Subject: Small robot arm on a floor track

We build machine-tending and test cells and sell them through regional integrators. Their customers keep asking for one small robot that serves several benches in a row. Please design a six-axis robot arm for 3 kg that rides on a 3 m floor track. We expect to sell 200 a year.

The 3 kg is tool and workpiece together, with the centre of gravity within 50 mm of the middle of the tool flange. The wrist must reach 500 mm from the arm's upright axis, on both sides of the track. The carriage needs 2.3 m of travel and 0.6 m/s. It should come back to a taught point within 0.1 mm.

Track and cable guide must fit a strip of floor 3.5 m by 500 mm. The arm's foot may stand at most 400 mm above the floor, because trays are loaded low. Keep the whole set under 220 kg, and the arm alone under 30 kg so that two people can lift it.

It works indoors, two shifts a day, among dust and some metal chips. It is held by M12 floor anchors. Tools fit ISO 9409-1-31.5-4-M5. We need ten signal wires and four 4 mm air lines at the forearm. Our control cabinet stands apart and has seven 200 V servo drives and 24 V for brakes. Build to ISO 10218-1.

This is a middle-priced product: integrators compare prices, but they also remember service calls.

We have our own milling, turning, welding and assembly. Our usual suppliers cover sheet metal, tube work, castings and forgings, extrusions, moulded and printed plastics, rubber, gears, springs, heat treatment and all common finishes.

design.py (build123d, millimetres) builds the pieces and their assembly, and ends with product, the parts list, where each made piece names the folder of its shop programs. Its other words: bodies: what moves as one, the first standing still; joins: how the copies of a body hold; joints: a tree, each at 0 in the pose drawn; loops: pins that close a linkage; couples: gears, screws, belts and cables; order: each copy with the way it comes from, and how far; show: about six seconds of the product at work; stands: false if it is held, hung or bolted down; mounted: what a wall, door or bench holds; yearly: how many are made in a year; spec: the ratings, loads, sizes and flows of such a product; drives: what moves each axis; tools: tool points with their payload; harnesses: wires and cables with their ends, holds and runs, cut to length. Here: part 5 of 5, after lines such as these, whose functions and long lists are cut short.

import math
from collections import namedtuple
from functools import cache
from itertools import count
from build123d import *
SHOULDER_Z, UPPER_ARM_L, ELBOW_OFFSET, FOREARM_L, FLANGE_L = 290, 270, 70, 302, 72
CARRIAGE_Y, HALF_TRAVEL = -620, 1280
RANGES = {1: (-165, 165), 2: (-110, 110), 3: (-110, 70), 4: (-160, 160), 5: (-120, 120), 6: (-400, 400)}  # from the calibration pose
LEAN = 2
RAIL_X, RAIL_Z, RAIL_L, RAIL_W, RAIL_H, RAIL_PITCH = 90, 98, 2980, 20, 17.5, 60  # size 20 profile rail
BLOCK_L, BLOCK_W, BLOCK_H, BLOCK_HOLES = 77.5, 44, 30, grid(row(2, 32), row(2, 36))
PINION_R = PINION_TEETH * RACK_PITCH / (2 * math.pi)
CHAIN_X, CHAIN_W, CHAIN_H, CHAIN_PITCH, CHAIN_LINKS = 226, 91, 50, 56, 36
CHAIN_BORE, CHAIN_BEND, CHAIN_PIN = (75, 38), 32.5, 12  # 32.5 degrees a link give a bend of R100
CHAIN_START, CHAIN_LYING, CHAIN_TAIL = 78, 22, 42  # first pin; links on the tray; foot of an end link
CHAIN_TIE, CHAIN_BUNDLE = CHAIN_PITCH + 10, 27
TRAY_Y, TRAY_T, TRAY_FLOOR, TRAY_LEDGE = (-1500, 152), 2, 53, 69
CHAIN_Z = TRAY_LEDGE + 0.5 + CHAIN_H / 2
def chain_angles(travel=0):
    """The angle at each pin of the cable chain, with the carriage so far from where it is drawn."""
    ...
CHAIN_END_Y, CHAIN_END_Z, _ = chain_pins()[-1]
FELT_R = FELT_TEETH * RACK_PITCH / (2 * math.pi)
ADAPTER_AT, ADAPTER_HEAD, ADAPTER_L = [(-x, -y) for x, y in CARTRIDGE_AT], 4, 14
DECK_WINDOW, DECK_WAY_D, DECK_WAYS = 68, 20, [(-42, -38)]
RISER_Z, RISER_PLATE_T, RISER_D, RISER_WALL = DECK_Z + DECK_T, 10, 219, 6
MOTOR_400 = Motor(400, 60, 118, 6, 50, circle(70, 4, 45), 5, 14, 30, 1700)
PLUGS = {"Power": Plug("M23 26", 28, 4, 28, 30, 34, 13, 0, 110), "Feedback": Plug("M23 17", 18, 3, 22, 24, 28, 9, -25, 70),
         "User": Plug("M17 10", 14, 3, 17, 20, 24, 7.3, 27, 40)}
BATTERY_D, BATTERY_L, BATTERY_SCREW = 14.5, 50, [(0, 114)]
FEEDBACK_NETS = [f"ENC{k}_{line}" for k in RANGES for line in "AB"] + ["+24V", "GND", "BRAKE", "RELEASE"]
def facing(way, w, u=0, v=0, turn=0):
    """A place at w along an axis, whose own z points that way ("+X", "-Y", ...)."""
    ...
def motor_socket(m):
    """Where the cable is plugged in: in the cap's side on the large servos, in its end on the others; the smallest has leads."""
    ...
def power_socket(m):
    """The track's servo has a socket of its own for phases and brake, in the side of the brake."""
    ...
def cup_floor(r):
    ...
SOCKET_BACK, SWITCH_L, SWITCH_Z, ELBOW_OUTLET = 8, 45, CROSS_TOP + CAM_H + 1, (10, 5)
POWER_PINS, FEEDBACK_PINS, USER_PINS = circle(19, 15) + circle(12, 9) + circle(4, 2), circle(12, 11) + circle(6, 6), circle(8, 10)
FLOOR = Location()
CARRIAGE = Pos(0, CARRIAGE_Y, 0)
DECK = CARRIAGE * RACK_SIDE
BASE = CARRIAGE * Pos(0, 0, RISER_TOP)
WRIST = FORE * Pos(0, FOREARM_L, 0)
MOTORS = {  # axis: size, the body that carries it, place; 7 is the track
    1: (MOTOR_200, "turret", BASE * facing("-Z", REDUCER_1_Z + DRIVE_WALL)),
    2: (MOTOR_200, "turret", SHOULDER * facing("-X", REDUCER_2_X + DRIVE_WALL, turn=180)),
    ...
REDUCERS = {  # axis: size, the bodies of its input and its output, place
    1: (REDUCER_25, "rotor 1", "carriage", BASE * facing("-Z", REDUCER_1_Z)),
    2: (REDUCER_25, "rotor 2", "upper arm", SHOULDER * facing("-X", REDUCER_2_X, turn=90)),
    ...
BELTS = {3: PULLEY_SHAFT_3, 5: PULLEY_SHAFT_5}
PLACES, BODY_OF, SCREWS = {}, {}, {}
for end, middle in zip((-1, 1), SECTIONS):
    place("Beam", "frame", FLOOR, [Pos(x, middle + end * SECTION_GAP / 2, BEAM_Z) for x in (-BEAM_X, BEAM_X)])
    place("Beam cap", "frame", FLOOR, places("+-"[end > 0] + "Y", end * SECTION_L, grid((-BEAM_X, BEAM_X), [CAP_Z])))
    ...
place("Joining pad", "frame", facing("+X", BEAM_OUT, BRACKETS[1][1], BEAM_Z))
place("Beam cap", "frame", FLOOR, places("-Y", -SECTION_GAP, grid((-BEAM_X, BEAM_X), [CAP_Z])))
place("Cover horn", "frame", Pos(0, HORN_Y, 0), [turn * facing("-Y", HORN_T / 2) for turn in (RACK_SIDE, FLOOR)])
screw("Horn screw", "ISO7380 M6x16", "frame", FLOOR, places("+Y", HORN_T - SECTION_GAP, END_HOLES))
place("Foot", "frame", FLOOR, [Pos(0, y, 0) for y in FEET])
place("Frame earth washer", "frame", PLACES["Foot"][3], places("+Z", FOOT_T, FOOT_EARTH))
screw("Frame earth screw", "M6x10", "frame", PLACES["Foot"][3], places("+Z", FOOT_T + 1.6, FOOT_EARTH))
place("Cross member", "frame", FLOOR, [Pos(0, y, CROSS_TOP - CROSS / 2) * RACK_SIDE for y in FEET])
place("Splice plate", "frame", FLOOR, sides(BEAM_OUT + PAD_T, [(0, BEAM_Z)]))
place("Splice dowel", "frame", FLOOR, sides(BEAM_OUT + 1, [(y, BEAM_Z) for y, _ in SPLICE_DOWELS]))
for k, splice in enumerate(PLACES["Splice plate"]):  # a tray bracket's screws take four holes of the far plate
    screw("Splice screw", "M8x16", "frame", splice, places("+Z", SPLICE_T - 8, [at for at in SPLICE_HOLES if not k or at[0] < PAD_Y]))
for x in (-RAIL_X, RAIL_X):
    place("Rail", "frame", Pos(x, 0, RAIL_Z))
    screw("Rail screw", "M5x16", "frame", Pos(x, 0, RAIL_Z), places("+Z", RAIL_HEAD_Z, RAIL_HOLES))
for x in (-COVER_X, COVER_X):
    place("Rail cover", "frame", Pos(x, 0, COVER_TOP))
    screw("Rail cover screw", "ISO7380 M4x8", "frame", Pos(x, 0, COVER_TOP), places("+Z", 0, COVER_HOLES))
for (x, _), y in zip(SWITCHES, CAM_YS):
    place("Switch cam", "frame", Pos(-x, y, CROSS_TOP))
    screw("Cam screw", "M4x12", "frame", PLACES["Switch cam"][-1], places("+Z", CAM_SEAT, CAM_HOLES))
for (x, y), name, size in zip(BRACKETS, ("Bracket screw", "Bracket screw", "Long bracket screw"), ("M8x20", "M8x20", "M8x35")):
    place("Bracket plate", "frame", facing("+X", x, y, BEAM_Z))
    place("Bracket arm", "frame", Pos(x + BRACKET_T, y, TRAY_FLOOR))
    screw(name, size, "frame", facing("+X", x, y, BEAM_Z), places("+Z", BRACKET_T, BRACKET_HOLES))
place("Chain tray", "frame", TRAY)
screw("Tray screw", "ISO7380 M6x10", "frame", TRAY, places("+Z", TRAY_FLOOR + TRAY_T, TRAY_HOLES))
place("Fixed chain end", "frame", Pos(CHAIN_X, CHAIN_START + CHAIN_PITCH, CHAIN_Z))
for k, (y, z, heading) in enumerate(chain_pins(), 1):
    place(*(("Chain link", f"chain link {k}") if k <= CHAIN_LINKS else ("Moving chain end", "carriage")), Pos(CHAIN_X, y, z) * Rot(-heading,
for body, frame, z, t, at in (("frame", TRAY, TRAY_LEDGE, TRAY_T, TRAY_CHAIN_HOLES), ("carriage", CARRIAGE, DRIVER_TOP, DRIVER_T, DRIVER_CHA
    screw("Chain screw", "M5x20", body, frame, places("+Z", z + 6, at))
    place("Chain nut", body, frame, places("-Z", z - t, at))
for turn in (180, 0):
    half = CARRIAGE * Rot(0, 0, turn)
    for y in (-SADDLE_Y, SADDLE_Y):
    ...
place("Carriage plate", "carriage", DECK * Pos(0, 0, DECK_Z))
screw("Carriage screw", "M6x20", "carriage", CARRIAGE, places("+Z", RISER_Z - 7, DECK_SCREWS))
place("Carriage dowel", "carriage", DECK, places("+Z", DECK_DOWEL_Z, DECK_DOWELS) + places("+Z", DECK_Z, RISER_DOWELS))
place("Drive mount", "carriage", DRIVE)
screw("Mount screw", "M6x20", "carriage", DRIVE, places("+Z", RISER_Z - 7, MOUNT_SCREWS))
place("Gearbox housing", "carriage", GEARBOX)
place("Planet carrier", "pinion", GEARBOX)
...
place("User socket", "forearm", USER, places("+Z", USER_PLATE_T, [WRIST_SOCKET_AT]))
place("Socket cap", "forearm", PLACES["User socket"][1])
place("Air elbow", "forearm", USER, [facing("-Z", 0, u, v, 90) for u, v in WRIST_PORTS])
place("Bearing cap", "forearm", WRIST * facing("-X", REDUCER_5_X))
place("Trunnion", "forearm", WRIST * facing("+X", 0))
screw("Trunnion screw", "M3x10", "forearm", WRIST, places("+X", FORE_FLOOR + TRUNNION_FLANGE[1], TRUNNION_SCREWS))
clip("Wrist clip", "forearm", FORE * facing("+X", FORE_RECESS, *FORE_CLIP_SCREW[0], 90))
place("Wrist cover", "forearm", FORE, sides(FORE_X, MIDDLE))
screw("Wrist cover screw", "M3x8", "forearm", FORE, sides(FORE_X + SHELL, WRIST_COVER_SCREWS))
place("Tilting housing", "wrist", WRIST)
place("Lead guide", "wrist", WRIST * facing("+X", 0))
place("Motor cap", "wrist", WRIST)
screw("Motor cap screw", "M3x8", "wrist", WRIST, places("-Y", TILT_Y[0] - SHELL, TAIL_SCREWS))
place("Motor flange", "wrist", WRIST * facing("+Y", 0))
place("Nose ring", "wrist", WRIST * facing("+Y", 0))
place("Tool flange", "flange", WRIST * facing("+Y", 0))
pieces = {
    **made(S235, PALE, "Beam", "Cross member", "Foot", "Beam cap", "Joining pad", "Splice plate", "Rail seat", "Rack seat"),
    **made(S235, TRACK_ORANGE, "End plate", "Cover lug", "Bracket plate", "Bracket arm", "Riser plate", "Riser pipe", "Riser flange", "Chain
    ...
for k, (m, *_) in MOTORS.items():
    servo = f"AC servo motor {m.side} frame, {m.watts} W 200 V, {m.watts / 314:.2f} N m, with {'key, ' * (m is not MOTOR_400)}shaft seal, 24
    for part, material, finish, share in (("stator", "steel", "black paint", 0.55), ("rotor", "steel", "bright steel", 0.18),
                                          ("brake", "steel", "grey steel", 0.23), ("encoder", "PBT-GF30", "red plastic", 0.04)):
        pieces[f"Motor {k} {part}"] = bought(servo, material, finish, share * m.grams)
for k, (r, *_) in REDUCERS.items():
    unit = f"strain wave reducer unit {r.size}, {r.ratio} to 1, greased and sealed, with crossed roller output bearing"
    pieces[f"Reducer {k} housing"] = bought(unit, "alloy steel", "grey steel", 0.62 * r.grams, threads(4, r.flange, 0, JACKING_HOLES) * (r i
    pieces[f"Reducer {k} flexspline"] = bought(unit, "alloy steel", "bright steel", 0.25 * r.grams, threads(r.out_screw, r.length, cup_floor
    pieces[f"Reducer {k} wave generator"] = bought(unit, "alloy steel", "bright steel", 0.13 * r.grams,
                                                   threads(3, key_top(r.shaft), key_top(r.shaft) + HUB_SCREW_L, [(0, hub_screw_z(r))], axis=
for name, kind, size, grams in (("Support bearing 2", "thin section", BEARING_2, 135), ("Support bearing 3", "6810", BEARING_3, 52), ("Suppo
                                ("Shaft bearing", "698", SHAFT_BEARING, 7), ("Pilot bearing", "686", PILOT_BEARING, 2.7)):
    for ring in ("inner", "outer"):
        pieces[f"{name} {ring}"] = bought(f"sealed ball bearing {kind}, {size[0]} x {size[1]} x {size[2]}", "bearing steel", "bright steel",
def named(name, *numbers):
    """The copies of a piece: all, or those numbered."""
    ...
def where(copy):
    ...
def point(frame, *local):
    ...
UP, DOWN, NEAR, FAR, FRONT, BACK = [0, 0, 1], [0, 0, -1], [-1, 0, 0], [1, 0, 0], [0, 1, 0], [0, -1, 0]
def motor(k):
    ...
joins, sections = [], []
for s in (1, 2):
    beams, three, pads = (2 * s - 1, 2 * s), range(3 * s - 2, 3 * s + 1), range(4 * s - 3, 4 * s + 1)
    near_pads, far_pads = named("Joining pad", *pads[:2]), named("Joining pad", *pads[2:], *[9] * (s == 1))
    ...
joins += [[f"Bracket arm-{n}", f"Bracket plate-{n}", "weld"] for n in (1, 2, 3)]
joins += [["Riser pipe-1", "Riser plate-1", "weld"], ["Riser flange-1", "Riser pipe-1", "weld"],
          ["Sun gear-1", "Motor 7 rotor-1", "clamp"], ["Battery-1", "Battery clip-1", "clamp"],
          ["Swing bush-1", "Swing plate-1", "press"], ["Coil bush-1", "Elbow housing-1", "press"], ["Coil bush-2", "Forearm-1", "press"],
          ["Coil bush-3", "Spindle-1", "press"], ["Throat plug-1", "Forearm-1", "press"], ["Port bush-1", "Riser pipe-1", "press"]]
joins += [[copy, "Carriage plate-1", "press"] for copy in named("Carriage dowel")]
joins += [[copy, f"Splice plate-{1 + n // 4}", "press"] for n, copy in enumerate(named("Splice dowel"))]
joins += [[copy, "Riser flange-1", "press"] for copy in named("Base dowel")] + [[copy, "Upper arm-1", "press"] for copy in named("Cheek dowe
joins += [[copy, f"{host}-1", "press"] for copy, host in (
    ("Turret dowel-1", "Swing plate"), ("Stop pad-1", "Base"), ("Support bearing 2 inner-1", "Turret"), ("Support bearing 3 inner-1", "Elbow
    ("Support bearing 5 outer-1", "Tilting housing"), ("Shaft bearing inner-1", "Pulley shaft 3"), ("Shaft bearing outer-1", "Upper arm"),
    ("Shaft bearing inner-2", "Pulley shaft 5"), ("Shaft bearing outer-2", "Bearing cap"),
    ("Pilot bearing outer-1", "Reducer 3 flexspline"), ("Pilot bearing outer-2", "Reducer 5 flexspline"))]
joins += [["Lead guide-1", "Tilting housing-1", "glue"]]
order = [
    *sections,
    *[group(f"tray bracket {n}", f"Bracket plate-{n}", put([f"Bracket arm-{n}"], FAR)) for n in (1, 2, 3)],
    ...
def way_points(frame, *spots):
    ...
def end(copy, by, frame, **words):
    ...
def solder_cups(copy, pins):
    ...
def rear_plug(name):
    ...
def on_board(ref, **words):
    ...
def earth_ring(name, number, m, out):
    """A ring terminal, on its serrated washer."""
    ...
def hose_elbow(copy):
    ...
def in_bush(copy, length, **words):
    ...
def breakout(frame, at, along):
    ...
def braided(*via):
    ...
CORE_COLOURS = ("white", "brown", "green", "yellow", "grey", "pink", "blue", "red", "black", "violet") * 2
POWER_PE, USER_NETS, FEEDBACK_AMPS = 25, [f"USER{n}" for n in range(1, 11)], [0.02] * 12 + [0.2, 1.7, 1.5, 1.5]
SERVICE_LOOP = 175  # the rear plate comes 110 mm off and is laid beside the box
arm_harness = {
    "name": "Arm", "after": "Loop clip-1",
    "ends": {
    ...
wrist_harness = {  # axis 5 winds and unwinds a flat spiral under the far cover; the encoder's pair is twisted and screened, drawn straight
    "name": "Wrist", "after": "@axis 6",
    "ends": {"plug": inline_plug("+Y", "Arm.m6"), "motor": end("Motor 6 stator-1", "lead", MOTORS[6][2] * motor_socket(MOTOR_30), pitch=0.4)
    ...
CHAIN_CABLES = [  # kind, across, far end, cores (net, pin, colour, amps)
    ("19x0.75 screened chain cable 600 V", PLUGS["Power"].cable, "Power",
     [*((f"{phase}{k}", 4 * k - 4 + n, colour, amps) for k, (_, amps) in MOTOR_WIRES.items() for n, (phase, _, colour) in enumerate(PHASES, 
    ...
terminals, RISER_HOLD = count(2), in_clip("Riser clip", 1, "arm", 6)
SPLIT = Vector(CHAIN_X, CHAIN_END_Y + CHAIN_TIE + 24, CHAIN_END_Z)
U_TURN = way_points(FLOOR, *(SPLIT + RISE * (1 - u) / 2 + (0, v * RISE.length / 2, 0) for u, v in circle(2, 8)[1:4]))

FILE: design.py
track_harness = {
    "name": "Track", "after": "Chain nut-4",
    "ends": {"cabinet": {"by": "open", "at": [CHAIN_X, TRAY_Y[1] + 25, CHAIN_Z], "out": BACK, "pitch": 0.3},
             **{name: rear_plug(name) for name in PLUGS}, "earth": {**earth_ring("Frame earth", 2, 6, FAR), "after": "Chain nut-4"},
             **{f"air{n}": end(copy, "fitting", where(copy) * Pos(0, 0, 7), after="Connector plate screw-1") for n, copy in enumerate(named("Air union"), 1)},
             "m7": end("Motor 7 brake-1", "Micro-Fit 2x4", MOTORS[7][2] * power_socket(MOTOR_400)),
             "encoder 7": end("Motor 7 encoder-1", "Micro-Fit 2x3", MOTORS[7][2] * motor_socket(MOTOR_400)),
             **{f"switch{n}": end(copy, "lead", where(copy) * Pos(0, 0, SWITCH_L), pitch=0.8) for n, copy in enumerate(named("Proximity switch"), 1)}},
    "holds": {"fixed": {"tie": "Fixed chain end-1", "at": [CHAIN_X, CHAIN_START + CHAIN_TIE, CHAIN_Z], "along": BACK},
              "moving": {"tie": "Moving chain end-1", "at": [CHAIN_X, CHAIN_END_Y + CHAIN_TIE, CHAIN_END_Z], "along": BACK},
              "split": breakout(FLOOR, SPLIT, FRONT), "riser": RISER_HOLD, "rear": breakout(BASE, (140, -135, 66), BACK),
              "port": in_bush("Port bush-1", 14), "deck": breakout(DECK, (*DECK_WAYS[0], RISER_Z + 5), UP)},
    "runs": [["cabinet", 33, "fixed"], {"via": ["fixed", CHAIN_LINKS * CHAIN_PITCH + 2 * CHAIN_TIE, "moving"], "chain": True}, ["moving", 24, "split"],
             braided("split", 286, *U_TURN, "riser", 137, "rear"), braided("split", 185, "port"), ["split", 225, "earth"],
             *(["rear", length, name] for name, length in (("Power", 129), ("Feedback", 188), ("User", 178), ("air1", 225), ("air2", 205), ("air3", 190), ("air4", 175))),
             ["port", 104, "m7"], ["port", 120, "encoder 7"], ["port", 95, "deck"],
             ["deck", 120, *way_points(DECK, (-38, -25, 168), (-26, 26, 160)), "switch1"], ["deck", 78, "switch2"], ["deck", 65, "switch3"]],
    "wires": [["PE", "cabinet.1", "earth.1", "4 mm2 flex green-yellow"]],
    "cables": [*({"kind": kind, "d": d, "from": "cabinet", "to": to, "cores": [[net, str(next(terminals)), str(pin), *rest] for net, pin, *rest in cores]}
                 for kind, d, to, cores in CHAIN_CABLES),
               *({"kind": "PU hose 4x2", "d": 4, "from": "cabinet", "to": f"air{n}"} for n in range(1, 5))],
}


def board_lead(name, far_end, ref, run, nets, amps, **words):
    return {"name": name, "after": "Battery clip screw-1", "ends": {"board": on_board(ref), "unit": far_end}, "runs": [{"via": ["board", *run, "unit"], **words}],
            "wires": [[net, f"board.{n}", f"unit.{n}", f"AWG{24 if load > 0.1 else 28} PTFE 600 V {colour}", load]
                      for n, (net, colour, load) in enumerate(zip(nets, CORE_COLOURS, amps), 1)]}


frame_earth = {"name": "Frame earth", "after": "Frame earth screw-1", "runs": [["frame", 50, "cabinet"]],
               "ends": {"frame": earth_ring("Frame earth", 1, 6, FAR), "cabinet": {"by": "open", "at": point(where("Frame earth washer-1"), 60, 0, -5), "out": NEAR}},
               "wires": [["PE", "frame.1", "cabinet.1", "4 mm2 green-yellow"]]}
harnesses = [arm_harness, wrist_harness, track_harness, frame_earth,
             board_lead("Feedback", solder_cups("Feedback socket-1", FEEDBACK_PINS), "J1", [SERVICE_LOOP], FEEDBACK_NETS, FEEDBACK_AMPS, cover="twisted"),
             board_lead("Brake button", end("Brake button-1", "solder", where("Brake button-1") * facing("-Z", -SOCKET_BACK - 6), pitch=5),
                        "J4", [SERVICE_LOOP], ["RELEASE", "BRAKE"], [1.5] * 2),
             board_lead("Battery", end("Battery-1", "lead", where("Battery-1") * facing("-Y", -BATTERY_L / 2), pitch=1.5), "J5", [55], ["CELL", "GND"], [0.01] * 2),
             {"name": "Grease", "after": "Mount screw-4", "runs": [["cartridge", 132, *way_points(DECK, (-32, -115, 152), (-20, -68, 141)), "elbow"]],
              "ends": {"cartridge": end("Grease adapter-1", "fitting", where("Grease adapter-1") * facing("-Z", -ADAPTER_L)), "elbow": hose_elbow("Grease elbow-1")},
              "cables": [{"kind": "PU hose 4x2", "d": 4, "from": "cartridge", "to": "elbow"}]}]

def hinge(name, on, moves, frame, axis, limits=None, pose=0):
    return {"name": name, "type": "hinge", "on": on, "moves": moves, "at": point(frame), "axis": axis, **({"range": [v - pose for v in limits]} if limits else {})}


AXES = {  # on, moves, direction, pose as drawn, rated and peak N m, degrees a second
    1: ("carriage", "turret", UP, 0, 58, 113, 250),  # 0.64 N m x 120 x 0.76; the drive limits the peak
    2: ("turret", "upper arm", NEAR, -LEAN, 58, 113, 250),
    3: ("upper arm", "elbow", NEAR, LEAN, 24, 54, 250),
    4: ("elbow", "forearm", FRONT, 0, 4.8, 12, 320),
    5: ("forearm", "wrist", NEAR, 0, 4.8, 12, 320),
    6: ("wrist", "flange", FRONT, 0, 3.3, 8, 420),
}
CHAIN_FREE = 4
joints = [{"name": "track", "type": "slide", "on": "frame", "moves": "carriage", "at": point(CARRIAGE, 0, 0, RAIL_Z + BLOCK_H), "axis": FRONT,
           "range": [-HALF_TRAVEL - CARRIAGE_Y, HALF_TRAVEL - CARRIAGE_Y]}]
joints += [hinge(f"axis {k}", on, moves, REDUCERS[k][3] * Pos(0, 0, cup_floor(REDUCERS[k][0])), way, RANGES[k], pose)
           for k, (on, moves, way, pose, *_) in AXES.items()]
joints += [hinge(f"rotor {k}", body, f"rotor {k}", at, AXES[k][2] if k in AXES else UP) for k, (_, body, at) in MOTORS.items()]
joints += [hinge(f"input {k}", MOTORS[k][1], f"input {k}", at, NEAR) for k, at in zip(BELTS, PLACES["Shaft bearing inner"])]
joints += [hinge(name.lower(), "carriage", name.lower(), PLACES[name][0], UP) for name in ("Pinion", "Felt pinion")]
joints += [{**hinge(f"chain {k}", f"chain link {k - 1}" if k > 1 else "frame", f"chain link {k}", at, NEAR,
                    (-2 * (k > CHAIN_LINKS - CHAIN_FREE), CHAIN_BEND), angle), "limp": True}
           for k, (at, angle) in enumerate(zip(PLACES["Chain link"], chain_angles()), 1)]
couples = [
    {"follows": "pinion", "drive": "track", "ratio": math.degrees(1 / PINION_R), "between": ["Pinion-1", "Rack-1"]},
    {"follows": "felt pinion", "drive": "track", "ratio": math.degrees(1 / FELT_R), "between": ["Felt pinion-1", "Rack-1"]},
    {"follows": "rotor 7", "drive": "pinion", "ratio": 10, "between": ["Sun gear-1", "Planet carrier-1"], "unit": True},
    *[{"follows": driven, "drive": f"axis {k}", "ratio": r.ratio if k == 1 else -r.ratio, "unit": True,
       "between": [f"Reducer {k} wave generator-1", f"Reducer {k} flexspline-1"]} for k, (r, driven, *_) in REDUCERS.items()],
    *[{"follows": f"rotor {k}", "drive": f"input {k}", "between": [f"Motor pulley-{n}", f"Plain pulley-{n}"], "belt": f"Belt {k}-1"} for n, k in enumerate(BELTS, 1)],
]


def arm_pose(angles):
    return {f"axis {k}": round(angle, 2) for k, angle in enumerate(angles, 1)}


def ride(links, before, after, seconds):
    steps = []
    for n in range(1, links + 1):
        bends = list(zip(chain_angles(n * CHAIN_PITCH), chain_angles()))[1:CHAIN_LINKS - CHAIN_FREE]
        steps.append({"move": {"track": n * CHAIN_PITCH + 0.2, **arm_pose([a + (b - a) * n / links for a, b in zip(before, after)]),
                               **{f"chain {k}": round(now - drawn, 2) for k, (now, drawn) in enumerate(bends, 2)}},
                      "seconds": round(seconds / links, 3), "steady": True})
    return steps


OVER_PICK, PICK = (90, 25, -5, 0, 70, 0), (90, 55, 0, 0, 35, 0)
OVER_PLACE, PLACE = (-90, 15, 5, 60, 40, 180), (-90, 50, -25, 90, 60, 360)
show = [{"move": arm_pose(OVER_PICK), "seconds": 1}, {"move": arm_pose(PICK), "seconds": 0.7}, {"move": arm_pose(OVER_PICK), "seconds": 0.7},
        *ride(24, OVER_PICK, OVER_PLACE, 2.4), {"move": arm_pose(PLACE), "seconds": 0.8}, {"move": arm_pose((0,) * 6), "seconds": 1.4}]

product = {
    "name": "Six-axis 3 kg robot arm on a 3 m floor track",
    "yearly": 200,
    "pieces": pieces,
    "bodies": {body: [copy for copy, on in BODY_OF.items() if on == body] for body in dict.fromkeys(BODY_OF.values())},
    "joins": joins,
    "joints": joints,
    "couples": couples,
    "loops": [{"between": [f"chain link {CHAIN_LINKS}", "carriage"], "at": [CHAIN_X, CHAIN_END_Y, CHAIN_END_Z], "axis": FAR}],
    "drives": [{"joint": "track", "by": motor(7)[:2], "rated": 560, "peak": 1100, "speed": 667, "brake": True},
               *[{"joint": f"axis {k}", "by": motor(k)[:2], "rated": rated, "peak": peak, "speed": speed, "brake": True} for k, (*_, rated, peak, speed) in AXES.items()]],
    "tools": [{"on": "Tool flange-1", "at": point(WRIST, 0, FLANGE_L, 0), "payload_kg": 3}],
    "harnesses": harnesses,
    "order": order,
    "show": show,
    "stands": False,
    "mounted": named("Foot"),
    "spec": {"grams": 25000 + 150000,
             "mates": [["Tool flange-1", "PCD 31.5"]]},
}
